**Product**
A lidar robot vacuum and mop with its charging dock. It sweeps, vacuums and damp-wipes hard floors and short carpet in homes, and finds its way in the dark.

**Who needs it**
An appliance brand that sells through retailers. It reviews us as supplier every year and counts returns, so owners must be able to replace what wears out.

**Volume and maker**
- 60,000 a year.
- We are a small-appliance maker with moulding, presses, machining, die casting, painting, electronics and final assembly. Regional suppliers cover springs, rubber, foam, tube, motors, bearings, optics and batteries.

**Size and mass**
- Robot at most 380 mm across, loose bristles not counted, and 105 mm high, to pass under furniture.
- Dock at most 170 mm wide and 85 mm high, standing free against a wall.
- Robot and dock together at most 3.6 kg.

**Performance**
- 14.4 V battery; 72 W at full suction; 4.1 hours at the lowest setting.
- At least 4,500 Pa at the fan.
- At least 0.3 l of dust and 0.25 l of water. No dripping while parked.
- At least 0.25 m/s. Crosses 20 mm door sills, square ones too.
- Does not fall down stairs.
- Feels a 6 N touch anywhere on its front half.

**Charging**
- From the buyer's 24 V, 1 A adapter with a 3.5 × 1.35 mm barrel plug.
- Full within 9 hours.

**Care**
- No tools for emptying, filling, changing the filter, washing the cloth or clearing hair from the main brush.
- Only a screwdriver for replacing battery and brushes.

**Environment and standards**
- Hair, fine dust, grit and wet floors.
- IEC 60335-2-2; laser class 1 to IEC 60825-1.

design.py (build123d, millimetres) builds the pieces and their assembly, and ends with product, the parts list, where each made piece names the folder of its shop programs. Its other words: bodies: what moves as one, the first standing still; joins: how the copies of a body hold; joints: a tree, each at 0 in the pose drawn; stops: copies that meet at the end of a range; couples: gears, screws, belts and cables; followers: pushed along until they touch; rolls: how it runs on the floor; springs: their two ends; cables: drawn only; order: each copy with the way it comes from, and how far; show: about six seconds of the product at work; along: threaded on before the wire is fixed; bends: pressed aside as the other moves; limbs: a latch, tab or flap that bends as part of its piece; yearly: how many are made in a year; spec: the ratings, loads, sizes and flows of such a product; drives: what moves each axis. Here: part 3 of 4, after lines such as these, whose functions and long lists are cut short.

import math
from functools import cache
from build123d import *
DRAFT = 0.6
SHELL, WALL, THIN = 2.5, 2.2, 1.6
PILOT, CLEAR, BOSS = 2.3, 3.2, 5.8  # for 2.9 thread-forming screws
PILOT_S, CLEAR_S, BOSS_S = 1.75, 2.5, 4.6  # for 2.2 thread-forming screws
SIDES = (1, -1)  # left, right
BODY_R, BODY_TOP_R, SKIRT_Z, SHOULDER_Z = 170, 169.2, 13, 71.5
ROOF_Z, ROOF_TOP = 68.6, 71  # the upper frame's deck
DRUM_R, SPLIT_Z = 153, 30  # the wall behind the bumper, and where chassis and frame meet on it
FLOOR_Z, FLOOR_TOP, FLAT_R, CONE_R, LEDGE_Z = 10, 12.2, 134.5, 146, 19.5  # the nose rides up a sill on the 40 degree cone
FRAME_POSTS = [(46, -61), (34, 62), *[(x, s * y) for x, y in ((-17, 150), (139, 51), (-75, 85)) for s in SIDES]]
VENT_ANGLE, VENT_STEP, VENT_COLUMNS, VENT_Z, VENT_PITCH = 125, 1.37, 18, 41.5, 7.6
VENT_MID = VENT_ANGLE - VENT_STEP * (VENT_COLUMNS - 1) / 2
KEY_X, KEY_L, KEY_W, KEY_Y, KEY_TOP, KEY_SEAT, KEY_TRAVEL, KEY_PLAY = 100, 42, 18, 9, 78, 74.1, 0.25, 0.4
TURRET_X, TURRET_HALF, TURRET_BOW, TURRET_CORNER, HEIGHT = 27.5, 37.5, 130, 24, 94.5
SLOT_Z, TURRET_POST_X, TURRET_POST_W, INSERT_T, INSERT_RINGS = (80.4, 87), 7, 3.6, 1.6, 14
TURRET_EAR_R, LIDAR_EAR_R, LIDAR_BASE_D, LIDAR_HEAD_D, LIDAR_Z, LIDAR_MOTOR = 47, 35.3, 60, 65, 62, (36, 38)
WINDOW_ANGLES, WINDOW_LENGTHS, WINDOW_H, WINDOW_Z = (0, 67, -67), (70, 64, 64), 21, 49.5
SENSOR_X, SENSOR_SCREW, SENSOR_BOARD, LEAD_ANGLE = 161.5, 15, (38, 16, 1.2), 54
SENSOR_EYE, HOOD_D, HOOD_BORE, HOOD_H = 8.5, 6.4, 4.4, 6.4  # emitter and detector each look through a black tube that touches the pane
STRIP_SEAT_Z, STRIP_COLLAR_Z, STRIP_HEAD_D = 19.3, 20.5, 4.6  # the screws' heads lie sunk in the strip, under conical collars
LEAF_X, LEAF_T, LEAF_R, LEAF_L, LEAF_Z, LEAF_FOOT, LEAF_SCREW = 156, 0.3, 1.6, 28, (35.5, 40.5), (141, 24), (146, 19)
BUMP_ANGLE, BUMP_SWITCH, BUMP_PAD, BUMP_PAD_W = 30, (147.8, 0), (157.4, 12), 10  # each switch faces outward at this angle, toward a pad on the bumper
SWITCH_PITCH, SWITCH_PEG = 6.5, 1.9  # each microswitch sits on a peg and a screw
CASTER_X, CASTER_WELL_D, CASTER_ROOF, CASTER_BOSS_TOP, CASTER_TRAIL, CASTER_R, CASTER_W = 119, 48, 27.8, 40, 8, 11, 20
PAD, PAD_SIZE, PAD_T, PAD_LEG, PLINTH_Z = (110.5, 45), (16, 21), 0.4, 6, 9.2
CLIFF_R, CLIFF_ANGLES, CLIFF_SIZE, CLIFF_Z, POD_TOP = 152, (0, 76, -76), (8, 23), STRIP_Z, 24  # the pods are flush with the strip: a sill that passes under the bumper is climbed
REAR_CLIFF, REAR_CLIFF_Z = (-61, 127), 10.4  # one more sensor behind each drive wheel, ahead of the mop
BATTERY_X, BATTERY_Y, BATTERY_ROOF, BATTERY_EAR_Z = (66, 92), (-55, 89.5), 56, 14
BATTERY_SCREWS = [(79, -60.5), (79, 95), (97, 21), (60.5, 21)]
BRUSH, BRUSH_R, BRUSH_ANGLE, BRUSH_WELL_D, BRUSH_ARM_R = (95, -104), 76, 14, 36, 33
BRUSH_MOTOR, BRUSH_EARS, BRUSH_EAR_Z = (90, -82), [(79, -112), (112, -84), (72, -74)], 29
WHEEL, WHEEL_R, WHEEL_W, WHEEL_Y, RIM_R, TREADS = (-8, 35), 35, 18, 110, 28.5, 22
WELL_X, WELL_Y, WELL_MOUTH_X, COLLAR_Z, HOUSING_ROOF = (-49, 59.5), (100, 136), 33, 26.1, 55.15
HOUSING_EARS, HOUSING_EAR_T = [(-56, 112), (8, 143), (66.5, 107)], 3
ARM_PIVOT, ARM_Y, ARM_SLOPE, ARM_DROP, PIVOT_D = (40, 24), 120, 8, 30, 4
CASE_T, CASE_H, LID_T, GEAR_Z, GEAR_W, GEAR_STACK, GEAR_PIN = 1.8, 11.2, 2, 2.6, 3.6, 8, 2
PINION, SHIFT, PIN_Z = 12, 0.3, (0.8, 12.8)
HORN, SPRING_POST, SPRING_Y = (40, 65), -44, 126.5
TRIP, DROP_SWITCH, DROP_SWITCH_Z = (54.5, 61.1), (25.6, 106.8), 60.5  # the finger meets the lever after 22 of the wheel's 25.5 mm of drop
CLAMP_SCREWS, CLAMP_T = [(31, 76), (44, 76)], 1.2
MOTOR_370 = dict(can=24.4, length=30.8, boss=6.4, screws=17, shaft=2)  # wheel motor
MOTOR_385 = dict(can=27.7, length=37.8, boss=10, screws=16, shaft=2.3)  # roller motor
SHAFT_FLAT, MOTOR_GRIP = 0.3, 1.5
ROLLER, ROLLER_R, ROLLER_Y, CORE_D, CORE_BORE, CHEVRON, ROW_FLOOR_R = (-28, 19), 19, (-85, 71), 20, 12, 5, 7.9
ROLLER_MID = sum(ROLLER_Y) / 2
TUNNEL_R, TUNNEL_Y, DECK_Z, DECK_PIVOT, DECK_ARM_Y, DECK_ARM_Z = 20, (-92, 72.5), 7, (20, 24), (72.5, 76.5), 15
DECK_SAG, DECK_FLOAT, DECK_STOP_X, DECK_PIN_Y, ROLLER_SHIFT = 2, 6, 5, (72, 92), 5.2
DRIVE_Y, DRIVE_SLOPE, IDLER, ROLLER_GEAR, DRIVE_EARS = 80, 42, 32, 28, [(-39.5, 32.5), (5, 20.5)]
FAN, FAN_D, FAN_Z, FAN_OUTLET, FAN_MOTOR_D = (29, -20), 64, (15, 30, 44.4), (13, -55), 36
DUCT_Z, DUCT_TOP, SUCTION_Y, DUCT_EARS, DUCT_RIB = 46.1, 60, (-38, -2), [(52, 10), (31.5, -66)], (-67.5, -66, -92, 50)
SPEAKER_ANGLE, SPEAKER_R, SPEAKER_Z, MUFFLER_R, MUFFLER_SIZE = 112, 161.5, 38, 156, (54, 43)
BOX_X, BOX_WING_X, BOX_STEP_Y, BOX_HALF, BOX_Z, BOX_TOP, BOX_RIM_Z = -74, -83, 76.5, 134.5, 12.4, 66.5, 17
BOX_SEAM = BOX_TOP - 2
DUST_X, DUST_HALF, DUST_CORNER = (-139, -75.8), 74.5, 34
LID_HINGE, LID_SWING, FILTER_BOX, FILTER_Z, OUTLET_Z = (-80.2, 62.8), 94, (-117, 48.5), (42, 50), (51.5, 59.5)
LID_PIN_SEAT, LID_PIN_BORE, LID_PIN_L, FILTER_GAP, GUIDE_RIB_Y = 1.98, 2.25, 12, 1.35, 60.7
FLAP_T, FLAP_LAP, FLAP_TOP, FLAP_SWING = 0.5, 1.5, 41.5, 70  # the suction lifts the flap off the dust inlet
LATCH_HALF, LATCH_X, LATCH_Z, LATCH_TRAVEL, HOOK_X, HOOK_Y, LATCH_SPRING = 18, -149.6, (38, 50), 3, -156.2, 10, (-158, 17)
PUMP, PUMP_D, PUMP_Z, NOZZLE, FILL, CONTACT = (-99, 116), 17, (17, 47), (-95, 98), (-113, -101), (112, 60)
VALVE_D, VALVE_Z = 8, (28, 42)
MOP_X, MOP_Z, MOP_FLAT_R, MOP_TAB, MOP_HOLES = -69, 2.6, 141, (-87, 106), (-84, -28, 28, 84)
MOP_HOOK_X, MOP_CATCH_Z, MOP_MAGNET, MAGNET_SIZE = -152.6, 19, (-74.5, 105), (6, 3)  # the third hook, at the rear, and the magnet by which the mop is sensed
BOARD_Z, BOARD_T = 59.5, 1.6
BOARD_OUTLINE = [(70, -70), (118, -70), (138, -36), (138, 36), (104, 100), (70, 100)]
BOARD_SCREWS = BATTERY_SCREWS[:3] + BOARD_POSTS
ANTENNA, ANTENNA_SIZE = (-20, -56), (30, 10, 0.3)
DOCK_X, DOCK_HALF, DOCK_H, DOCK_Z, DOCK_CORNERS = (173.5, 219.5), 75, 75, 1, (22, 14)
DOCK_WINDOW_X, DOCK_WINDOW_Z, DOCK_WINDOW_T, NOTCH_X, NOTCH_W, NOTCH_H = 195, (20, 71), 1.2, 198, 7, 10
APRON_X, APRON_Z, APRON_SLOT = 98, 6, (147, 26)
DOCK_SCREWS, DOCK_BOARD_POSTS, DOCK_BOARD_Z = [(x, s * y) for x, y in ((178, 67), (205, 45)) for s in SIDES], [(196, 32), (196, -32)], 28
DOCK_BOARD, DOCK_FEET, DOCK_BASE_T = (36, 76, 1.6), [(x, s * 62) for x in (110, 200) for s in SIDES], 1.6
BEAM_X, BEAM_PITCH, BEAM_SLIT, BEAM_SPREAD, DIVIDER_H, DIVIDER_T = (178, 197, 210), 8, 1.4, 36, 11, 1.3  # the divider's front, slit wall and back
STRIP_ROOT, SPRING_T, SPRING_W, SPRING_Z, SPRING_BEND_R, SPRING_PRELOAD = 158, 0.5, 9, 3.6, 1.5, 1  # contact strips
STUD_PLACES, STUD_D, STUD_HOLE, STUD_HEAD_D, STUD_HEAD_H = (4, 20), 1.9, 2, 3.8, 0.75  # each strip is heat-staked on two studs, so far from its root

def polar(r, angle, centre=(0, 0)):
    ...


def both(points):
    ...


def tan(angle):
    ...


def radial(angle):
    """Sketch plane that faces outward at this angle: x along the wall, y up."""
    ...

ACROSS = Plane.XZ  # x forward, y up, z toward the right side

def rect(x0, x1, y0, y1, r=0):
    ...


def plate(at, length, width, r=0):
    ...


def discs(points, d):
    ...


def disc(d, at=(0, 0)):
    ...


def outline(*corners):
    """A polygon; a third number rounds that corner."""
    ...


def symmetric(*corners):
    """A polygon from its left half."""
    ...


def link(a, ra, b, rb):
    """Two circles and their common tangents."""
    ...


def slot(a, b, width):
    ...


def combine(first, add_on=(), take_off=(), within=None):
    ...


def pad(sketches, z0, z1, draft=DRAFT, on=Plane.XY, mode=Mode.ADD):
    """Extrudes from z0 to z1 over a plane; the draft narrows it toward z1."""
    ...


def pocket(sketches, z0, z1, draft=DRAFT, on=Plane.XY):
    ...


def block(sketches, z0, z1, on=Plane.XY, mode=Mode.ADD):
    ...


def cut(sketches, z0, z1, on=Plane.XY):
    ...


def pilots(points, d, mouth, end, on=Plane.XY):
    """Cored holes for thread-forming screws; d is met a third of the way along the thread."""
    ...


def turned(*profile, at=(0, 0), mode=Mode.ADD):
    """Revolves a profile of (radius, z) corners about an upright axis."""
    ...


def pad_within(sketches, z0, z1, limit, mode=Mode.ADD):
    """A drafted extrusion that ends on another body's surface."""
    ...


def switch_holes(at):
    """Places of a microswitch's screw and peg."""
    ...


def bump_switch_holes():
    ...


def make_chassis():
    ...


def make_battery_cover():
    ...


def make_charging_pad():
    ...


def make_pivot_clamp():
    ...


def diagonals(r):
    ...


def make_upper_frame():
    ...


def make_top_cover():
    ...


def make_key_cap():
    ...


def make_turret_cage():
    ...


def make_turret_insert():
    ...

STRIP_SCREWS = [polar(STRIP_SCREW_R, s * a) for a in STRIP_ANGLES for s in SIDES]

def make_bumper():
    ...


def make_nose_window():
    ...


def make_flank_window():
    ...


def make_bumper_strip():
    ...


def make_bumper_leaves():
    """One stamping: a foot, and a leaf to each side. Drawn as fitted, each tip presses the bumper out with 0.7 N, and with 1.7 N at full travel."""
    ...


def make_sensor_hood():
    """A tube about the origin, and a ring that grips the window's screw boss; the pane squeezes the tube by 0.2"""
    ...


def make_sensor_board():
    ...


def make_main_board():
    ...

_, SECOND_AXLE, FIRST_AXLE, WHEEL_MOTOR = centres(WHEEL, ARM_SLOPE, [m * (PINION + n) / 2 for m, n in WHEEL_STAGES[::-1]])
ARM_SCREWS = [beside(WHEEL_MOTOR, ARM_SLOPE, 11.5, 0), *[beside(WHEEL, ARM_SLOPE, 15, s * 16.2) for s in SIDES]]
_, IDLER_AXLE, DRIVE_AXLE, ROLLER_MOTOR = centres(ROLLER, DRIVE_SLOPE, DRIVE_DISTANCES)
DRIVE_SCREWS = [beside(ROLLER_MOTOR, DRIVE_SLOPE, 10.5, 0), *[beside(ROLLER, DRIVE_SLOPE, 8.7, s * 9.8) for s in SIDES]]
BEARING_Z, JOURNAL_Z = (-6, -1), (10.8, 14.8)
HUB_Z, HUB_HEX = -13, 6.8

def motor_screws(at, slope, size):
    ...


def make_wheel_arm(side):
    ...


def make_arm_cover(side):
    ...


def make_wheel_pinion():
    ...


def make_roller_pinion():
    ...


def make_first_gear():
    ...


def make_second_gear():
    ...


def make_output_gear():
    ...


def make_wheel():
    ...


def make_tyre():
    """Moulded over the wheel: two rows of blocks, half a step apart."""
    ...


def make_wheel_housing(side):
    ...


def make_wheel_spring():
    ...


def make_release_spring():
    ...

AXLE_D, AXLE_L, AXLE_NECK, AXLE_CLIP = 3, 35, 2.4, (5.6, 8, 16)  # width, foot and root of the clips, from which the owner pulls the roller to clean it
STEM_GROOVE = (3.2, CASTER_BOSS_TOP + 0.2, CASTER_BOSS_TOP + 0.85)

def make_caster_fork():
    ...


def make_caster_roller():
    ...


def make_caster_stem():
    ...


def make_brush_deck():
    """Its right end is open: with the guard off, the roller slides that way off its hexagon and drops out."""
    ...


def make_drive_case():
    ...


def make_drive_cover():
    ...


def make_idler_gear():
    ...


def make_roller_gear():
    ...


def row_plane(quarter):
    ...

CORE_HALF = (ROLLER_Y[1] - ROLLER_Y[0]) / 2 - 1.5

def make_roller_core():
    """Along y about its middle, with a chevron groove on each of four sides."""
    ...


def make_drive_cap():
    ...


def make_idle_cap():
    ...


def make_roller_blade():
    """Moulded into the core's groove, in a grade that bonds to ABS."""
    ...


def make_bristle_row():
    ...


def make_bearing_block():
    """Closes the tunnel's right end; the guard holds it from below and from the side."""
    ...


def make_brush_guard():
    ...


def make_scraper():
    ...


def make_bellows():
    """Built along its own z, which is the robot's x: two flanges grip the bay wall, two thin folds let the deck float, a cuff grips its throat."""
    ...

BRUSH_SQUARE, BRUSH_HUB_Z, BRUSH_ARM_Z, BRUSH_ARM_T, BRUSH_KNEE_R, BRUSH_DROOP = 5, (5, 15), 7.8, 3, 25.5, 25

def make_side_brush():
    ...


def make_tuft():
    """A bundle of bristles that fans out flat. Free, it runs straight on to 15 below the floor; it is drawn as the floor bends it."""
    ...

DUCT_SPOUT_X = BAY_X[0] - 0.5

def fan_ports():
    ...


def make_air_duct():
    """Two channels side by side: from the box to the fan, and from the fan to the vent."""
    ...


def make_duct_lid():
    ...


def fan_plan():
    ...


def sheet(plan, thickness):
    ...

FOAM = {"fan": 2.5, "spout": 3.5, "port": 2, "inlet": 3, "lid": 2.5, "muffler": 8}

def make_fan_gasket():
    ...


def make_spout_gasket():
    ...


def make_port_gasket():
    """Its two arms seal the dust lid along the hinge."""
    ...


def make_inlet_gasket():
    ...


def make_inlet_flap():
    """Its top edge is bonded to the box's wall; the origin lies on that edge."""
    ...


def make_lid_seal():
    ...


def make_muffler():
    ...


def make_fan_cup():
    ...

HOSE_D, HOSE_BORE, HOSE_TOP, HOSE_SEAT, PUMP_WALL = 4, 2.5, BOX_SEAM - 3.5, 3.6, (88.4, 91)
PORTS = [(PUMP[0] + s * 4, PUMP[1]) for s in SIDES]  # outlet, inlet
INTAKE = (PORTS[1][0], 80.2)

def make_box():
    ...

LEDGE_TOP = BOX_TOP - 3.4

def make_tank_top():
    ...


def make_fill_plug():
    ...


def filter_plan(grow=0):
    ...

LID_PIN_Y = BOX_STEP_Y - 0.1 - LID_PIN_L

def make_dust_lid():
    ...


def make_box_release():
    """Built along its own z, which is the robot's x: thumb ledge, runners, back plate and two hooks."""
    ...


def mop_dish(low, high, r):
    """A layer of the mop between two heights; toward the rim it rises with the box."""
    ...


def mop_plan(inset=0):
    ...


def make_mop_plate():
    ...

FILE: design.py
# ---------------------------------------------------------------- dock

def dock_plan(inset=0):
    return symmetric((DOCK_X[0] + inset, DOCK_HALF - inset, DOCK_CORNERS[0] - inset), (DOCK_X[1] - inset, DOCK_HALF - inset, DOCK_CORNERS[1] - inset))


def apron_plan(inset=0):
    x, y = APRON_SLOT
    return symmetric((x + inset, y + inset, 16 + inset), (APRON_X + inset, y + inset, 5 - inset), (APRON_X + inset, DOCK_HALF - inset, 14 - inset),
                     (DOCK_X[1] - inset, DOCK_HALF - inset, DOCK_CORNERS[1] - inset))


def dock_tower(inset):
    with BuildPart() as tower:
        pad(dock_plan(inset), DOCK_Z, DOCK_H)
    return tower.part


def dock_apron(inset):
    """The low deck under the robot's nose, which sweeps up into the tower."""
    z = APRON_Z - inset
    with BuildPart() as apron:
        pad(apron_plan(inset), DOCK_Z, DOCK_H)
        block(outline((APRON_X - 1, 0), (APRON_X - 1, z - 1), (APRON_X + 8, z), (152, z, 60), (NOTCH_X - 3, z + 12), (NOTCH_X - 3, 0)), -80, 80, ACROSS, Mode.INTERSECT)
    return apron.part


def dock_window_zone(inset=0):
    """Seen from the side."""
    return rect(DOCK_X[0] - 10, DOCK_WINDOW_X - inset, DOCK_WINDOW_Z[0] + inset, DOCK_WINDOW_Z[1] - inset, 4 - inset)


def dock_skin(inset, depth):
    with BuildPart() as skin:
        block(dock_window_zone(inset), -80, 80, ACROSS)
        add(dock_tower(depth), mode=Mode.SUBTRACT)
    return skin.part


def dock_notch():
    return slot((NOTCH_X, -5), (NOTCH_X, NOTCH_H - NOTCH_W / 2), NOTCH_W)


DOCK_BASE_TOP, DOCK_SEAT_Z = DOCK_Z + DOCK_BASE_T, DOCK_Z + 3.1
STUDS = both([(STRIP_ROOT - k, PAD[1]) for k in STUD_PLACES])


@cache
def make_dock_body():
    with BuildPart() as hollow:
        add(dock_tower(2.4))
        cut(dock_plan(), DOCK_H - 3, DOCK_H)
        add(dock_apron(1.8))
    with BuildPart() as body:
        add(dock_tower(0))
        fillet(body.edges().group_by(Axis.Z)[-1], 1)
        add(dock_apron(0))
        add(hollow.part, mode=Mode.SUBTRACT)
        cut(dock_plan(3), DOCK_H - 1.2, DOCK_H)  # the cap's seat
        add(dock_skin(0, DOCK_WINDOW_T + 0.05), mode=Mode.SUBTRACT)
        cut(rect(-60, 60, DOCK_WINDOW_Z[0] + 4, DOCK_WINDOW_Z[1] - 4, 3), DOCK_X[0] - 1, DOCK_X[0] + 12, Plane.YZ)
        cut(dock_notch(), DOCK_HALF - 4, DOCK_HALF + 1, ACROSS)
        cut([plate(p, 16, SPRING_W + 2, 1) for p in both([(PAD[0] + 1, PAD[1])])], DOCK_Z + 2, APRON_Z + 1)
        pad_within(discs(DOCK_SCREWS[:2], BOSS_S + 0.4), DOCK_WINDOW_Z[0], DOCK_SEAT_Z, dock_apron(0.8))
        pad(discs(DOCK_SCREWS[2:], 7.6), DOCK_H - 2, DOCK_SEAT_Z)
        cut(discs(DOCK_SCREWS[:2], PILOT_S), DOCK_Z, 10.4)
        cut(discs(DOCK_SCREWS[2:], PILOT_S), DOCK_Z, 22)
        pocket(discs(DOCK_SCREWS[2:], 5.2), DOCK_H, 21)
        # seats of the contact strips, and the studs that are staked over them
        seats = [rect(STRIP_ROOT - STUD_PLACES[1] - 2.5, STRIP_ROOT - 0.5, s * PAD[1] - 1.8, s * PAD[1] + 1.8) for s in SIDES]
        pad_within(seats, DOCK_WINDOW_Z[0], SPRING_Z + SPRING_T, dock_apron(0.8))
        block(discs(STUDS, STUD_D), SPRING_Z, SPRING_Z + 1)
        block(discs(STUDS, STUD_HEAD_D), SPRING_Z - STUD_HEAD_H, SPRING_Z)
    return body.part


@cache
def make_dock_window():
    """Built facing +Z, as it is moulded."""
    with BuildPart() as placed:
        add(dock_skin(0.1, DOCK_WINDOW_T))
        add(dock_tower(0), mode=Mode.INTERSECT)
    with BuildPart() as window:
        add(radial(180).location.inverse() * placed.part)
    return window.part


@cache
def make_dock_cap():
    with BuildPart() as cap:
        block(dock_plan(3.2), DOCK_H - 1.2, DOCK_H)
        chamfer(cap.edges().group_by(Axis.Z)[-1], 0.3)
    return cap.part


@cache
def make_dock_base():
    with BuildPart() as base:
        block(combine(apron_plan(2.6), [dock_plan(2.6)]), DOCK_Z, DOCK_BASE_TOP)
        pad(discs(DOCK_BOARD_POSTS, BOSS + 0.4), DOCK_Z + 1, DOCK_BOARD_Z)
        pilots(DOCK_BOARD_POSTS, PILOT, DOCK_BOARD_Z, DOCK_BOARD_Z - 22)
        pad([plate(p, 2, 12) for p in both([(APRON_X + 26, 62)])], DOCK_Z + 1, APRON_Z - 1.8)
        block(plate((NOTCH_X, 16 - DOCK_HALF), 8, 2), DOCK_BASE_TOP, DOCK_BASE_TOP + 2.4)  # takes the plug's push off the socket's glue
        block(discs(DOCK_SCREWS, 7.4), DOCK_BASE_TOP, DOCK_SEAT_Z)
        cut(discs(DOCK_SCREWS, 4.6), DOCK_Z, DOCK_SEAT_Z - 1.2)
        cut(discs(DOCK_SCREWS, CLEAR_S), DOCK_Z, DOCK_SEAT_Z)
    return base.part


CONTACT_RISE = PLINTH_Z - PAD_T + SPRING_PRELOAD - SPRING_Z  # drawn free; the pad presses it down with 0.9 N


def contact_path():
    """Corners of the strip's underside, from its root to its tip; the hump lies under the robot's pad."""
    peak = CONTACT_RISE - SPRING_T + SPRING_BEND_R * (math.sqrt(2) - 1)
    return [(STRIP_ROOT, 0), (PAD[0] + peak, 0), (PAD[0], peak), (PAD[0] - 4, peak - 4)]


@cache
def make_dock_contact():
    root, knee, peak, tip = contact_path()
    t, slant = SPRING_T, SPRING_T * math.sqrt(0.5)
    with BuildPart() as strip:
        block(outline(root, (*knee, SPRING_BEND_R + t), (*peak, SPRING_BEND_R), tip, (tip[0] - slant, tip[1] + slant),
                      (peak[0], peak[1] + 2 * slant, SPRING_BEND_R + t), (knee[0] + t * tan(22.5), t, SPRING_BEND_R), (root[0], t)), -SPRING_W / 2, SPRING_W / 2, ACROSS)
        cut(discs([(STRIP_ROOT - k, 0) for k in STUD_PLACES], STUD_HOLE), 0, t)
    return strip.part


def beam_flare(x):
    """How far an outer beam has spread sideways."""
    return 1.5 * BEAM_PITCH + (BEAM_X[1] - x) * tan(BEAM_SPREAD)


def beam_ways():
    """Two slits in line cut the middle beam to 4 degrees each way. Each outer beam passes a slit, and a knife edge straight ahead of it, so that it lights its own side only."""
    (front, slits, back), inner, half = BEAM_X, (BEAM_PITCH + DIVIDER_T) / 2, beam_flare(BEAM_X[1])
    side = [(slits, inner), (slits, half), (front - 1, beam_flare(front - 1)), (front - 1, BEAM_PITCH), (front + DIVIDER_T, BEAM_PITCH), (front + DIVIDER_T, inner)]
    rooms = [rect(slits + DIVIDER_T, back - DIVIDER_T, -half, half), rect(front + DIVIDER_T, slits, inner - BEAM_PITCH, BEAM_PITCH - inner)]
    gaps = [plate(at, 4, BEAM_SLIT) for at in [(front, 0), *[(slits, k * BEAM_PITCH) for k in (-1, 0, 1)]]]
    return [*rooms, *gaps, *[outline(*[(x, s * y) for x, y in side]) for s in SIDES]]


@cache
def make_beam_divider():
    """A black hood over the three beacons, under the board's screws"""
    front, slits, back = BEAM_X
    with BuildPart() as divider:
        pad(symmetric((front, beam_flare(front) + 1.5), (slits, beam_flare(slits) + 1.5), (back, beam_flare(slits) + 1.5)), 0, DIVIDER_H)
        block([slot(p, (p[0], math.copysign(2 * BEAM_PITCH, p[1])), 7) for p in DOCK_BOARD_POSTS], 0, THIN)
        pocket(beam_ways(), 0, DIVIDER_H - DIVIDER_T)
        cut(discs(DOCK_BOARD_POSTS, CLEAR), 0, THIN)
    return divider.part


@cache
def make_dock_board():
    with BuildPart() as board:
        block(plate((DOCK_BOARD_POSTS[0][0], 0), *DOCK_BOARD[:2]), 0, DOCK_BOARD[2])
        cut(discs(DOCK_BOARD_POSTS, CLEAR), 0, DOCK_BOARD[2])
    return board.part


# ---------------------------------------------------------------- bought parts

SWITCH_T, LEVER_HINGE, LEVER_L, LEVER_LIFT, LEVER_SWING = 5.8, (-5.4, 5.3), 18, 12.5, 11.5
TACT_H = 9.5


@cache
def make_screw(d, length, head, height, point=True):
    """Pan head with a cross recess; the origin is under the head."""
    tip = [(0.1 * d, -length), (d / 2, 0.8 * d - length)] if point else [(0.38 * d, -length), (d / 2, 0.12 * d - length)]
    with BuildPart() as screw:
        turned((0, -length), *tip, (d / 2, 0), (head / 2, 0), (head / 2, 0.55 * height), (0.33 * head, height), (0, height))
        cut(combine(plate((0, 0), 0.55 * head, 0.13 * head), [plate((0, 0), 0.13 * head, 0.55 * head)]), 0.45 * height, height)
    return screw.part


@cache
def make_pin(d, length):
    with BuildPart() as pin:
        block(disc(d), 0, length)
        chamfer(pin.edges().filter_by(GeomType.CIRCLE), d / 10)
    return pin.part


@cache
def make_grooved_pin():
    """Three ridges on its middle third bite into the lid's knuckle; the plain end turns in the box's wall."""
    with BuildPart() as pin:
        add(make_pin(2, LID_PIN_L))
        block([Rot(0, 0, 120 * k) * outline((0.9, -0.25), (1.09, 0), (0.9, 0.25)) for k in range(3)], LID_PIN_L / 3, 2 * LID_PIN_L / 3)
    return pin.part


@cache
def make_ring(bore, outside, width):
    return sheet(combine(disc(outside), take_off=[disc(bore)]), width)


def make_clip():
    return sheet(combine(disc(7), take_off=[disc(STEM_GROOVE[0]), rect(0, 4, -1.3, 1.3)]), 0.6)


def make_foot():
    with BuildPart() as foot:
        turned((0, -1), (3.35, -1), (4, 0), (0, 0))
    return foot.part


@cache
def make_motor(can, length, boss, screws, shaft, encoder=False):
    """Can motor: its face on z = 0, the shaft toward +z, two M2.5 threads along y."""
    with BuildPart() as motor:
        turned((0, CASE_T), (boss / 2, CASE_T), (boss / 2, 0), (can / 2, 0, 0.9), (can / 2, 5 - length), (can / 2 - 0.5, 5 - length), (can / 2 - 0.5, -length), (boss / 2, -length), (boss / 2, -length - 2), (0, -length - 2))
        block([plate((s * can / 3, 0), 0.4, 2.6) for s in SIDES], -length, -length - 4)
        if encoder:  # Hall board, plug and magnet disc
            block(disc(can - 1), -length - 2, -length - 3.2)
            block([disc(12), plate((0, 9), 10, 3.6)], -length - 3.2, -length - 6.5)
        cut(disc(shaft + 0.04), -3, CASE_T)
        cut(discs(both([(0, screws / 2)]), 2.5), -3, 0)
    return motor.part


@cache
def make_motor_shaft(d):
    with BuildPart() as shaft:
        turned((0, -2.9), (d / 2, -2.9), (d / 2, 7.3), (d / 2 - 0.2, 7.5), (0, 7.5))
        cut(rect(d / 2 - SHAFT_FLAT, d, -d, d), GEAR_Z - 0.3, 7.5)
    return shaft.part


@cache
def make_switch():
    """13 x 6 microswitch, lying on z = 0 with its lever at +y."""
    with BuildPart() as case:
        block(rect(-6.4, 6.4, -1.5, 5, 0.4), 0, SWITCH_T)
        block([rect(x - 0.25, x + 0.25, -5, -1.5) for x in (-5.08, 0, 5.08)], SWITCH_T / 2 - 0.6, SWITCH_T / 2 + 0.6)
        cut(discs([(s * SWITCH_PITCH / 2, 0) for s in SIDES], 2), 0, SWITCH_T)
        cut(disc(1.3, LEVER_HINGE), 1.2, SWITCH_T - 1.2)
    return case.part


@cache
def make_switch_lever():
    """About its hinge, along x."""
    with BuildPart() as lever:
        block(combine(disc(1.2), [rect(0, LEVER_L, -0.15, 0.15)]), 1.3, SWITCH_T - 1.3)
    return lever.part


@cache
def make_tact_switch():
    with BuildPart() as body:
        block(plate((0, 0), 6, 6), 0, 3.5)
        block([plate((0, s * 2.25), 9, 0.7) for s in SIDES], 0, 0.3)
        cut(disc(3.7), 2.45, 3.5)
    return body.part


@cache
def make_tact_button():
    with BuildPart() as button:
        block(disc(3.5), 2.7, TACT_H)
    return button.part


def make_speaker():
    with BuildPart() as speaker:
        turned((0, -5), (6.75, -5), (6.75, -3.1), (11.4, -3.1), (11.7, -1.1), (14, -1.1), (14, 0), (12, 0), (11, -0.6), (4.8, -1.8), (0, -0.6))
    return speaker.part


def make_battery():
    """Four 21700 cells, two by two, in a sleeve with their protection board."""
    with BuildPart() as pack:
        block(rect(BATTERY_X[0] + 1.5, BATTERY_X[1] - 1.5, FLOOR_Z + 2, BATTERY_ROOF - 0.2, 10), -BATTERY_Y[1] + 0.7, -BATTERY_Y[0] - 0.7, ACROSS)
    return pack.part


@cache
def make_cliff_sensor():
    with BuildPart() as sensor:
        pad(plate((CLIFF_R, 0), *CLIFF_SIZE, 2), POD_TOP, CLIFF_Z + 1.2)
        block([plate((CLIFF_R, s * 9), 4, 3) for s in SIDES], POD_TOP, SPLIT_Z - 0.1)  # the frame, or the leaves' foot, holds these posts down; the rear sensors are glued
        block(discs([(CLIFF_R, s * 5.3) for s in SIDES], 4.6), CLIFF_Z + 0.2, CLIFF_Z + 1.2)
        block(plate((CLIFF_R - 1.5, 0), 3.5, 8), POD_TOP, POD_TOP + 3)
    return sensor.part


def make_lidar_base():
    centre = (TURRET_X, 0)
    with BuildPart() as base:
        block(disc(LIDAR_BASE_D, centre), LIDAR_Z, ROOF_TOP + 2)
        block([slot(p, centre, 6) for p in diagonals(LIDAR_EAR_R)], ROOF_TOP, ROOF_TOP + 2)
        block(slot(centre, LIDAR_MOTOR, 26), LIDAR_Z, ROOF_Z + 1)  # belt cover
        block(disc(24.4, LIDAR_MOTOR), LIDAR_Z - 13, LIDAR_Z)  # motor
        cut(discs(diagonals(LIDAR_EAR_R), CLEAR_S), ROOF_TOP, ROOF_TOP + 2)
        cut(disc(25.1, centre), LIDAR_Z + 3, ROOF_TOP + 2)
    return base.part


def make_lidar_head():
    with BuildPart() as head:
        turned((0, LIDAR_Z + 3), (12.5, LIDAR_Z + 3), (12.5, ROOF_TOP + 2.6), (LIDAR_HEAD_D / 2, ROOF_TOP + 2.6), (LIDAR_HEAD_D / 2, HEIGHT - 4.5, 1.5), (0, HEIGHT - 4.5))
        cut([disc(5, (-12, sum(SLOT_Z) / 2)), disc(6, (9, sum(SLOT_Z) / 2))], 24, 35, radial(70))  # laser and lens
    return head.part


def make_fan():
    low, scroll, top = FAN_Z
    with BuildPart() as fan:
        block(fan_plan(), scroll, top)
        block(disc(FAN_MOTOR_D, FAN), low, scroll)
        cut(combine(disc(FAN_D - 3, FAN), [plate(FAN_OUTLET, 22, 26, 3), plate((FAN_OUTLET[0] + 1, FAN[1] - 16), 20, 24)]), scroll + 1.5, top - 1.5)
        cut(fan_ports(), top - 2, top)
        cut(disc(3.05, FAN), scroll - 6, scroll + 2)
    return fan.part


def make_impeller():
    _, scroll, top = FAN_Z
    with BuildPart() as impeller:
        block(disc(FAN_D - 8), scroll + 2.2, scroll + 3.2)
        block(disc(3), scroll - 6, scroll + 6)
        block([Rot(0, 0, 40 * k) * slot((10, 0), polar(FAN_D / 2 - 5, 45), 1) for k in range(9)], scroll + 3.2, top - 2.5)
    return impeller.part


def make_brush_gearmotor():
    low = LEDGE_Z + WALL + 0.2
    with BuildPart() as unit:
        block(link(BRUSH, 9, BRUSH_MOTOR, 14), low, low + 11)
        block([slot(p, q, 7.5) for p, q in zip(BRUSH_EARS, (BRUSH, BRUSH_MOTOR, BRUSH_MOTOR))], BRUSH_EAR_Z, BRUSH_EAR_Z + 2)
        block(disc(26, BRUSH_MOTOR), low + 11, low + 28)
        block(disc(9.6, BRUSH), LEDGE_Z - 1, low)
        cut(discs(BRUSH_EARS, CLEAR), BRUSH_EAR_Z, BRUSH_EAR_Z + 2)
        cut(disc(7.3, BRUSH), LEDGE_Z - 1, low + 8)
    return unit.part

def make_brush_shaft():
    with BuildPart() as shaft:
        block(disc(7.2), BRUSH_HUB_Z[1] + 0.2, LEDGE_Z + WALL + 8)
        block(plate((0, 0), BRUSH_SQUARE, BRUSH_SQUARE), BRUSH_HUB_Z[0] + 4, BRUSH_HUB_Z[1] + 0.2)
        cut(disc(PILOT), BRUSH_HUB_Z[0], BRUSH_HUB_Z[1] + 4)
    return shaft.part


def make_filter():
    with BuildPart() as cartridge:
        block(filter_plan(-1.65), *FILTER_Z)
        block(filter_plan(-1.3), FILTER_Z[0] + 3, FILTER_Z[0] + 5)  # sealing bead
        block(plate((FILTER_BOX[0] + 2.5, 0), 1.2, 12), FILTER_Z[0] - 6, FILTER_Z[0])  # pull tab
        middle = (FILTER_BOX[0] + DUST_X[1]) / 2
        cut([plate((middle, 30 * k), 31, 27, 2) for k in (-1, 0, 1)], FILTER_Z[0], FILTER_Z[0] + 0.6)  # three windows of mesh, with foam behind
        cut([plate((middle, 4 * k), 31, 2) for k in range(-10, 11)], FILTER_Z[0] + 3, FILTER_Z[1])  # pleats
    return cartridge.part


def make_pump():
    with BuildPart() as pump:
        block(disc(PUMP_D, PUMP), *PUMP_Z)
        block(discs(PORTS, HOSE_BORE + 0.4), PUMP_Z[1], PUMP_Z[1] + 5)
        cut(discs(PORTS, 1.3), PUMP_Z[1] - 3, PUMP_Z[1] + 5)
    return pump.part


def make_hose(start, end, low):
    """From a port of the pump up, over and down."""
    with BuildPart() as hose:
        with BuildLine():
            FilletPolyline((*start, PUMP_Z[1] + 0.5), (*start, HOSE_TOP), (*end, HOSE_TOP), (*end, low), radius=8)
        with BuildSketch(Plane(origin=(*start, PUMP_Z[1] + 0.5))):
            Circle(HOSE_D / 2)
            Circle(HOSE_BORE / 2, mode=Mode.SUBTRACT)
        sweep()
    return hose.part


def make_check_valve():
    """Its spring holds back 7 kPa, thirteen times the head of a full tank, so that nothing seeps through the stopped pump."""
    low, high = VALVE_Z
    with BuildPart() as valve:
        block(disc(VALVE_D), low, high)
        block(disc(HOSE_BORE + 0.4), low - 5, high + 5)
        cut(disc(1.3), low - 5, high + 5)
    return valve.part


def make_mop_sensor():
    with BuildPart() as sensor:
        block(plate(MOP_MAGNET, 8, 14), FLOOR_TOP, FLOOR_TOP + 1)
        block(plate(MOP_MAGNET, 3, 1.6), FLOOR_TOP + 1, FLOOR_TOP + 2.1)
    return sensor.part


def make_spring_pins():
    with BuildPart() as pins:
        block(plate(CONTACT, 14, 6), BOX_WING_X + 0.9, BOX_WING_X + 5, Plane.YZ)
        block(discs([(CONTACT[0] + s * 3.5, CONTACT[1]) for s in SIDES], 2), BOX_WING_X, BOX_WING_X + 0.9, Plane.YZ)
    return pins.part


def make_pin_targets():
    with BuildPart() as targets:
        block(plate(CONTACT, 14, 6), BOX_WING_X - 4, BOX_WING_X, Plane.YZ)
    return targets.part


def hook_tape_plan():
    return rect(-122, -104, -60, 60, 2)


def edge_tape_plan():
    """Along the whole leading edge, which the floor would drag back."""
    return rect(MOP_X - 13, MOP_X - 1, 3 - BOX_HALF, BOX_HALF - 3, 2)


def make_edge_tape(top):
    with BuildPart() as tape:
        add(mop_dish(top - 0.5, top, BODY_R - 7))
        block(edge_tape_plan(), 0, BOX_Z, mode=Mode.INTERSECT)
    return tape.part


def make_mop_cloth():
    """Its 4 mm pile is drawn as the floor presses it."""
    with BuildPart() as cloth:
        add(mop_dish(0, MOP_Z, BODY_R - 7))
        block(mop_plan(0.3), -1, BOX_RIM_Z, mode=Mode.INTERSECT)
        cut(hook_tape_plan(), MOP_Z - 1, MOP_Z + 1)
        add([make_edge_tape(MOP_Z), make_edge_tape(MOP_Z - 0.5)], mode=Mode.SUBTRACT)
    return cloth.part


def make_dock_socket():
    with BuildPart() as socket:
        block(plate((NOTCH_X, DOCK_BASE_TOP + 3.5), NOTCH_W + 1, 7), DOCK_HALF - 15, DOCK_HALF - 3, ACROSS)
        cut(combine(disc(3.8, (NOTCH_X, DOCK_BASE_TOP + 3.5)), take_off=[disc(1.3, (NOTCH_X, DOCK_BASE_TOP + 3.5))]), DOCK_HALF - 11, DOCK_HALF, ACROSS)
    return socket.part


# ---------------------------------------------------------------- places

def down(at, z):
    """A screw that is driven from above."""
    return Location((*at, z))


def up(at, z):
    """A screw that is driven from below."""
    return Location((*at, z), (180, 0, 0))


def axle(at, y, side=1, turn=0):
    """On a cross axis through (x, z), at y on that side; its own z points outboard and its x is turned up from forward."""
    x, z = polar(1, turn)
    return Plane(origin=(at[0], side * y, at[1]), x_dir=(x, 0, z), z_dir=(0, side, 0)).location


def flipped(place, height):
    return place * Location((0, 0, height), (180, 0, 0))


def facing_front(x):
    return Pos(x, 0, 0) * Plane.YZ.location


def switch_place(at, z, side, angle=0):
    """A microswitch lying on z, its lever forward and the lever's tip outboard; then swung outward about the robot's middle."""
    turned_over = side > 0
    return Rot(0, 0, side * angle) * Plane(origin=(at[0], side * at[1], z + SWITCH_T * turned_over), x_dir=(0, side, 0), z_dir=(0, 0, -1 if turned_over else 1)).location


SWITCHES = [switch_place(BUMP_SWITCH, SPLIT_Z, s, BUMP_ANGLE) for s in SIDES] + [switch_place(DROP_SWITCH, DROP_SWITCH_Z, s) for s in SIDES]
LEVERS = [place * Location(LEVER_HINGE + (0,), (0, 0, LEVER_LIFT)) for place in SWITCHES]
HERE = Location()
ROLLER_PLACE = Location((ROLLER[0], ROLLER_MID, ROLLER[1]))
CASTER_AXLE = (CASTER_X - CASTER_TRAIL, CASTER_R)
BRUSH_PLACE = Location((*BRUSH, 0), (0, 0, BRUSH_ANGLE))
BOARD_TOP = BOARD_Z + BOARD_T
SENSOR_PLACES = [radial(a).location * Pos(0, WINDOW_Z, SENSOR_X - SENSOR_BOARD[2]) for a in WINDOW_ANGLES]
FLAP_PLACE = Pos(DUST_X[1] - (BOX_SEAM - FLAP_TOP) * tan(DRAFT), ROLLER_MID, FLAP_TOP) * Rot(0, DRAFT, 0) * facing_front(-FLAP_T)
MUFFLER_PLACE = radial(-VENT_MID).location * Pos(0, VENT_Z, MUFFLER_R)


def on_edge(k, distance):
    """A point so far along the main board's k-th edge, and the way out of the board there."""
    a, b = BOARD_OUTLINE[k], BOARD_OUTLINE[(k + 1) % len(BOARD_OUTLINE)]
    way = math.degrees(math.atan2(b[1] - a[1], b[0] - a[0]))
    return (*polar(distance, way, a), way - 90)


SOCKETS = {
    "side brush": on_edge(0, 23), "right cliff": on_edge(0, 36), "right window": on_edge(1, 10), "right bump": on_edge(1, 31),
    "nose cliff": on_edge(2, 30.8), "nose window": on_edge(2, 41.6), "charge": on_edge(3, 29), "left bump": on_edge(3, 43), "left window": on_edge(3, 56),
    "left cliff": on_edge(4, 12), "left drop": on_edge(5, 16), "left wheel": on_edge(5, 30), "left rear cliff": on_edge(5, 39), "battery": on_edge(5, 48.5), "speaker": on_edge(5, 62),
    "pump": on_edge(5, 71.5), "roller": on_edge(5, 84), "lidar": on_edge(5, 97), "fan": on_edge(5, 113), "right rear cliff": on_edge(5, 123), "right wheel": on_edge(5, 133), "right drop": on_edge(5, 149)}

if __name__ == "__main__":
    screw, switch_screw = make_screw(2.9, 9.5, 5.5, 2.4), make_screw(1.8, 10, 3.4, 1.5)
    small_screw, motor_screw = make_screw(2.2, 6.5, 4.2, 1.8), make_screw(2.5, 4, 5, 2.1, False)
    assembly = Compound(children=[
        HERE * make_chassis(),  # Chassis-1
        HERE * make_upper_frame(),  # Upper frame-1
        *[up(p, SPLIT_Z - 2) * screw for p in FRAME_POSTS],  # Frame screw
        HERE * make_top_cover(),  # Top cover-1
        HERE * make_key_cap(),  # Key cap-1
        HERE * make_turret_cage(),  # Turret cage-1
        HERE * make_turret_insert(),  # Turret insert-1
        *[down(p, ROOF_TOP + 2) * small_screw for p in diagonals(TURRET_EAR_R)],  # Turret screw
        HERE * make_lidar_base(),  # Lidar base-1
        Pos(TURRET_X, 0) * make_lidar_head(),  # Lidar head-1
        *[down(p, ROOF_TOP + 2) * small_screw for p in diagonals(LIDAR_EAR_R)],  # Lidar screw
        HERE * make_bumper(),  # Bumper-1
        radial(WINDOW_ANGLES[0]).location * make_nose_window(),  # Nose window-1
        *[radial(a).location * make_flank_window() for a in WINDOW_ANGLES[1:]],  # Flank window
        *[place * make_sensor_board() for place in SENSOR_PLACES],  # Sensor board
        *[place * up((s * SENSOR_SCREW, 0), 0) * small_screw for place in SENSOR_PLACES for s in SIDES],  # Sensor screw
        *[place * Location((s * SENSOR_EYE, 0, SENSOR_BOARD[2]), (0, 0, 90 - s * 90)) * make_sensor_hood() for place in SENSOR_PLACES for s in SIDES],  # Sensor hood
        HERE * make_bumper_strip(),  # Bumper strip-1
        *[up(p, STRIP_SEAT_Z) * small_screw for p in STRIP_SCREWS],  # Strip screw
        HERE * make_bumper_leaves(),  # Bumper leaf spring-1
        *[down(p, SPLIT_Z + LEAF_T) * screw for p in both([LEAF_SCREW])],  # Leaf screw
        *[place * make_switch() for place in SWITCHES],  # Microswitch
        *[place * make_switch_lever() for place in LEVERS],  # Microswitch lever
        *[down(p, z + SWITCH_T) * switch_screw for holes, z in ((bump_switch_holes(), SPLIT_Z), (switch_holes(DROP_SWITCH), DROP_SWITCH_Z)) for p in both(holes[:1])],  # Switch screw
        *[Rot(0, 0, a) * make_cliff_sensor() for a in CLIFF_ANGLES],  # Cliff sensor
        *[Pos(REAR_CLIFF[0] - CLIFF_R, s * REAR_CLIFF[1], REAR_CLIFF_Z - CLIFF_Z) * make_cliff_sensor() for s in SIDES],  # Cliff sensor
        *[down(p, PLINTH_Z - PAD_T) * make_charging_pad() for p in both([PAD])],  # Charging pad
        HERE * make_battery(),  # Battery-1
        HERE * make_battery_cover(),  # Battery cover-1
        *[up(p, FLOOR_Z + 2.5) * screw for p in BATTERY_SCREWS],  # Battery screw
        Pos(0, 0, BOARD_Z) * make_main_board(),  # Main board-1
        *[down(p, BOARD_TOP) * screw for p in BOARD_SCREWS],  # Board screw
        *[down(p, BOARD_TOP) * make_tact_switch() for p in both([(KEY_X, KEY_Y)])],  # Key switch
        *[down(p, BOARD_TOP) * make_tact_button() for p in both([(KEY_X, KEY_Y)])],  # Key switch button
        radial(SPEAKER_ANGLE).location * Pos(0, SPEAKER_Z, SPEAKER_R) * make_speaker(),  # Speaker-1
        Pos(CASTER_X, 0) * make_caster_fork(),  # Caster fork-1
        Pos(CASTER_X, 0) * make_caster_stem(),  # Caster stem-1
        down((CASTER_X, 0), STEM_GROOVE[1]) * make_clip(),  # Caster clip-1
        axle(CASTER_AXLE, 0) * make_caster_roller(),  # Caster roller-1
        axle(CASTER_AXLE, -AXLE_L / 2) * make_pin(AXLE_D, AXLE_L),  # Caster axle-1
        HERE * make_wheel_housing(1),  # Left wheel housing-1
        HERE * make_wheel_housing(-1),  # Right wheel housing-1
        *[down((x, s * y), COLLAR_Z + HOUSING_EAR_T) * screw for s in SIDES for x, y in HOUSING_EARS],  # Housing screw
        Pos(0, ARM_Y) * ACROSS.location * make_wheel_arm(1),  # Left wheel arm-1
        Pos(0, -ARM_Y) * ACROSS.location * make_wheel_arm(-1),  # Right wheel arm-1
        Pos(0, ARM_Y) * ACROSS.location * make_arm_cover(1),  # Left arm cover-1
        Pos(0, -ARM_Y) * ACROSS.location * make_arm_cover(-1),  # Right arm cover-1
        *[axle(p, ARM_Y + CASE_H + LID_T, s) * small_screw for s in SIDES for p in ARM_SCREWS],  # Arm screw
        *[axle(ARM_PIVOT, 93, s) * make_pin(PIVOT_D, 45) for s in SIDES],  # Arm pin
        *[axle(WHEEL_MOTOR, ARM_Y, s, ARM_SLOPE) * make_motor(**MOTOR_370, encoder=True) for s in SIDES],  # Wheel motor
        *[axle(WHEEL_MOTOR, ARM_Y, s, ARM_SLOPE) * make_motor_shaft(MOTOR_370["shaft"]) for s in SIDES],  # Wheel motor shaft
        *[axle(p, ARM_Y + MOTOR_GRIP, s) * motor_screw for s in SIDES for p in motor_screws(WHEEL_MOTOR, ARM_SLOPE, MOTOR_370)],  # Motor screw
        *[axle(p, DRIVE_Y + MOTOR_GRIP) * motor_screw for p in motor_screws(ROLLER_MOTOR, DRIVE_SLOPE, MOTOR_385)],  # Motor screw
        *[axle(WHEEL_MOTOR, ARM_Y + GEAR_Z - 0.3, s, ARM_SLOPE) * make_wheel_pinion() for s in SIDES],  # Wheel pinion
        axle(ROLLER_MOTOR, DRIVE_Y + GEAR_Z - 0.3, 1, DRIVE_SLOPE) * make_roller_pinion(),  # Roller pinion-1
        *[axle(FIRST_AXLE, ARM_Y + GEAR_Z, s, ARM_SLOPE) * make_first_gear() for s in SIDES],  # First gear
        axle(DRIVE_AXLE, DRIVE_Y + GEAR_Z, 1, DRIVE_SLOPE) * make_first_gear(),  # First gear-3
        *[flipped(axle(SECOND_AXLE, ARM_Y + GEAR_Z, s, ARM_SLOPE), GEAR_STACK) * make_second_gear() for s in SIDES],  # Second gear
        *[axle(WHEEL, ARM_Y, s, ARM_SLOPE) * make_output_gear() for s in SIDES],  # Output gear
        *[axle(p, ARM_Y + PIN_Z[0], s) * make_pin(GEAR_PIN, 12) for s in SIDES for p in (FIRST_AXLE, SECOND_AXLE)],  # Gear pin
        *[axle(p, DRIVE_Y + PIN_Z[0]) * make_pin(GEAR_PIN, 12) for p in (DRIVE_AXLE, IDLER_AXLE)],  # Gear pin
        *[axle(WHEEL, ARM_Y + BEARING_Z[0], s) * make_ring(10.7, 16, 5) for s in SIDES],  # Wheel bearing outer ring
        *[axle(WHEEL, ARM_Y + BEARING_Z[0], s) * make_ring(8, 10.6, 5) for s in SIDES],  # Wheel bearing inner ring
        *[axle(WHEEL, ARM_Y + CASE_H - 4, s) * make_ring(4, 8, 4) for s in SIDES],  # Bush
        axle(ROLLER, -ROLLER_Y[0] + 0.4, -1) * make_ring(4, 8, 4),  # Bush-3
        axle(ROLLER, DRIVE_Y + JOURNAL_Z[0]) * make_ring(4, 8, 4),  # Bush-4
        *[axle(WHEEL, ARM_Y, s, ARM_SLOPE) * make_wheel() for s in SIDES],  # Wheel
        *[axle(WHEEL, WHEEL_Y, s, ARM_SLOPE) * make_tyre() for s in SIDES],  # Tyre
        *[flipped(axle(WHEEL, ARM_Y, s), HUB_Z - 2) * screw for s in SIDES],  # Wheel screw
        *[Pos(0, s * SPRING_Y, HORN[1]) * facing_front(SPRING_POST + 1.75) * make_wheel_spring() for s in SIDES],  # Wheel spring
        *[place * make_pivot_clamp() for place in (down((0, 0), COLLAR_Z), up((0, 0), COLLAR_Z + CLAMP_T))],  # Pivot clamp
        *[down((x, s * y), COLLAR_Z + CLAMP_T) * screw for s in SIDES for x, y in CLAMP_SCREWS],  # Clamp screw
        HERE * make_brush_deck(),  # Brush deck-1
        *[axle(DECK_PIVOT, DECK_PIN_Y[0], s) * make_pin(PIVOT_D, 20) for s in SIDES],  # Deck pin
        Pos(0, DRIVE_Y) * ACROSS.location * make_drive_case(),  # Drive case-1
        Pos(0, DRIVE_Y) * ACROSS.location * make_drive_cover(),  # Drive cover-1
        *[axle(p, DRIVE_Y + 2) * screw for p in DRIVE_EARS],  # Drive case screw
        *[axle(p, DRIVE_Y + CASE_H + LID_T) * small_screw for p in DRIVE_SCREWS],  # Drive cover screw
        axle(ROLLER_MOTOR, DRIVE_Y, 1, DRIVE_SLOPE) * make_motor(**MOTOR_385),  # Roller motor-1
        axle(ROLLER_MOTOR, DRIVE_Y, 1, DRIVE_SLOPE) * make_motor_shaft(MOTOR_385["shaft"]),  # Roller motor shaft-1
        axle(IDLER_AXLE, DRIVE_Y + GEAR_Z, 1, DRIVE_SLOPE) * make_idler_gear(),  # Idler gear-1
        axle(ROLLER, DRIVE_Y, 1, DRIVE_SLOPE) * make_roller_gear(),  # Roller gear-1
        axle(ROLLER, DRIVE_Y + CASE_T - 6) * make_ring(6, 10, 6),  # Drive bush-1
        ROLLER_PLACE * make_roller_core(),  # Roller core-1
        axle(ROLLER, ROLLER_MID + CORE_HALF) * make_drive_cap(),  # Drive cap-1
        axle(ROLLER, CORE_HALF - ROLLER_MID, -1) * make_idle_cap(),  # Idle cap-1
        *[ROLLER_PLACE * row_plane(q).location * make_roller_blade() for q in (1, 3)],  # Roller blade
        *[ROLLER_PLACE * row_plane(q).location * make_bristle_row() for q in (0, 2)],  # Bristle row
        Pos(0, ROLLER_Y[0] - 0.4) * ACROSS.location * make_bearing_block(),  # Bearing block-1
        HERE * make_brush_guard(),  # Brush guard-1
        HERE * make_scraper(),  # Scraper-1
        facing_front(0) * make_bellows(),  # Bellows-1
        HERE * make_brush_gearmotor(),  # Side gearmotor-1
        *[down(p, BRUSH_EAR_Z + 2) * screw for p in BRUSH_EARS],  # Gearmotor screw
        BRUSH_PLACE * make_brush_shaft(),  # Side gearmotor shaft-1
        BRUSH_PLACE * make_side_brush(),  # Side brush-1
        *[BRUSH_PLACE * Rot(0, 0, 120 * k) * make_tuft() for k in range(3)],  # Bristle tuft
        up(BRUSH, BRUSH_HUB_Z[0] + 2.4) * screw,  # Side brush screw-1
        Pos(*FAN) * make_fan_cup(),  # Fan cup-1
        HERE * make_fan(),  # Fan-1
        Pos(*FAN) * make_impeller(),  # Fan impeller-1
        Pos(0, 0, DUCT_Z - FOAM["fan"]) * make_fan_gasket(),  # Fan gasket-1
        HERE * make_air_duct(),  # Air duct-1
        HERE * make_duct_lid(),  # Duct lid-1
        down(ANTENNA, DUCT_TOP + THIN) * sheet(plate((0, 0), *ANTENNA_SIZE[:2], 1), ANTENNA_SIZE[2]),  # Antenna-1
        *[down(p, DUCT_Z + 2) * screw for p in DUCT_EARS],  # Duct screw
        facing_front(DUCT_SPOUT_X + 0.35 - FOAM["spout"]) * make_spout_gasket(),  # Spout gasket-1
        MUFFLER_PLACE * make_muffler(),  # Muffler-1
        HERE * make_spring_pins(),  # Pump contact pins-1
        HERE * make_mop_sensor(),  # Mop sensor-1
        HERE * make_box(),  # Box-1
        HERE * make_tank_top(),  # Tank top-1
        HERE * make_fill_plug(),  # Fill plug-1
        HERE * make_dust_lid(),  # Dust lid-1
        *[axle(LID_HINGE, LID_PIN_Y, s) * make_grooved_pin() for s in SIDES],  # Lid pin
        Pos(0, 0, LEDGE_TOP) * make_lid_seal(),  # Lid seal-1
        facing_front(DUST_X[1] - FILTER_GAP - 0.1) * make_port_gasket(),  # Port gasket-1
        facing_front(BOX_X - 0.6) * make_inlet_gasket(),  # Inlet gasket-1
        FLAP_PLACE * make_inlet_flap(),  # Inlet flap-1
        HERE * make_filter(),  # Filter-1
        facing_front(0) * make_box_release(),  # Box release-1
        down((LATCH_SPRING[0], 0), LATCH_SPRING[1]) * make_release_spring(),  # Release spring-1
        HERE * make_pump(),  # Pump-1
        HERE * make_hose(PORTS[1], INTAKE, BOX_Z + 3.5),  # Intake hose-1
        HERE * make_hose(PORTS[0], NOZZLE, VALVE_Z[1] + 0.5),  # Outlet hose-1
        Pos(*NOZZLE) * make_check_valve(),  # Check valve-1
        down(NOZZLE, BOX_Z + 3) * make_ring(HOSE_BORE, HOSE_D, VALVE_Z[0] - BOX_Z - 3.5),  # Nozzle hose-1
        HERE * make_pin_targets(),  # Pump contact pads-1
        HERE * make_mop_plate(),  # Mop plate-1
        Pos(0, 0, MOP_Z - 0.5) * sheet(hook_tape_plan(), 0.5),  # Hook tape-1
        Pos(0, 0, MOP_Z - 1) * sheet(hook_tape_plan(), 0.5),  # Loop tape-1
        HERE * make_edge_tape(MOP_Z),  # Edge hook tape-1
        HERE * make_edge_tape(MOP_Z - 0.5),  # Edge loop tape-1
        HERE * make_mop_cloth(),  # Mop cloth-1
        down(MOP_MAGNET, MOP_Z + 2) * sheet(disc(MAGNET_SIZE[0]), MAGNET_SIZE[1]),  # Mop magnet-1
        HERE * make_dock_body(),  # Dock body-1
        radial(180).location * make_dock_window(),  # Dock window-1
        HERE * make_dock_cap(),  # Dock cap-1
        HERE * make_dock_base(),  # Dock base-1
        *[up(p, DOCK_SEAT_Z - 1.2) * small_screw for p in DOCK_SCREWS],  # Dock screw
        *[Pos(0, s * PAD[1], SPRING_Z) * make_dock_contact() for s in SIDES],  # Dock contact strip
        Pos(0, 0, DOCK_BOARD_Z) * make_dock_board(),  # Dock board-1
        Pos(0, 0, DOCK_BOARD_Z + DOCK_BOARD[2]) * make_beam_divider(),  # Beam divider-1
        *[down(p, DOCK_BOARD_Z + DOCK_BOARD[2] + THIN) * screw for p in DOCK_BOARD_POSTS],  # Dock board screw
        HERE * make_dock_socket(),  # Dock socket-1
        *[down(p, DOCK_Z) * make_foot() for p in DOCK_FEET],  # Dock foot
    ])


# ---------------------------------------------------------------- product

WHITE, DARK, BLACK, SMOKED = "#f1f1f1 plastic", "#2b2d2e plastic", "black plastic", "#4a4a4c plastic"

UP, DOWN, FRONT, REAR = [0, 0, 1], [0, 0, -1], [1, 0, 0], [-1, 0, 0]
NAMES = {1: "left", -1: "right"}


def copies(name, *numbers):
    return [f"{name}-{k}" for k in numbers]


def several(name, count, first=1):
    return copies(name, *range(first, first + count))


def made(folder, material, finish, **more):
    return {"folder": folder, "material": material, "finish": finish, **more}


def bought(name, material, finish, grams, **more):
    return {"bought": name, "material": material, "finish": finish, "grams": grams, **more}


def hinge(name, on, at, axis, **more):
    return {"name": name, "type": "hinge", "on": on, "moves": name, "at": list(at), "axis": list(axis), **more}


def cross_hinge(name, on, at, y, **more):
    return hinge(name, on, (at[0], y, at[1]), (0, 1, 0), **more)


def slide(name, on, at, axis, travel, **more):
    return {"name": name, "type": "slide", "on": on, "moves": name, "at": list(at), "axis": axis, "range": [0, travel], **more}


def mesh(follows, drive, ratio, *between):
    return {"follows": follows, "drive": drive, "ratio": -ratio, "between": list(between)}


def put(what, way=None, travel=40):
    what = [what] if isinstance(what, str) else what
    return {"put": what, "from": list(way), "travel": travel} if way else {"put": what}


def group(name, *steps):
    return {"group": name, "steps": list(steps)}


def lead(socket, d, colour, *way):
    """A lead from its socket on the main board; a point without a body lies on the robot's body."""
    x, y, out = SOCKETS[socket]
    start = ["body", [x, y, BOARD_TOP + 2.5], [*polar(1, out), 0]]
    return {"d": d, "finish": f"{colour} plastic", "through": [start, *[[p[0], list(p[1:])] if isinstance(p[0], str) else ["body", list(p)] for p in way]]}


def twin(cable):
    """The cable as its feed and a black return, side by side."""
    points = [Vector(point[1]) for point in cable["through"]]
    core, offsets = max(1, round(0.55 * cable["d"], 1)), []
    across = Vector(0, 0, 1).cross(points[1] - points[0] + Vector(0.01, 0, 0))
    for before, after in zip(points[:1] + points, points[1:] + points[-1:]):
        along = (after - before).normalized()
        across = (across - along * across.dot(along)).normalized()
        offsets.append(across * core / 2)
    return [{"d": core, "finish": finish, "through": [[body, [round(v, 1) for v in Vector(at) + offset * s], *way] for (body, at, *way), offset in zip(cable["through"], offsets)]}
            for s, finish in zip(SIDES, (cable["finish"], BLACK))]


def wire(body, colour, *way):
    return {"d": 1.2, "finish": f"{colour} plastic", "through": [[body, list(p)] for p in way]}


def service_loop(start, way, window):
    """A window's lead leaves the drum by a slot and lies behind the bumper in a loop, so that it is plugged in with the bumper 70 mm ahead."""
    loop = [(*polar(r, start + way * angle), z) for r, angle, z in ((156.5, 1, 54), (157, 6, 60), (158, 13, 60), (158.5, 16, 52), (158, 13, 44), (157, 4, 43))]
    return [*loop, ("bumper", *polar(SENSOR_X - 3, window), WINDOW_Z - 6), ("bumper", *polar(SENSOR_X - 3, window), WINDOW_Z - 1.7)]
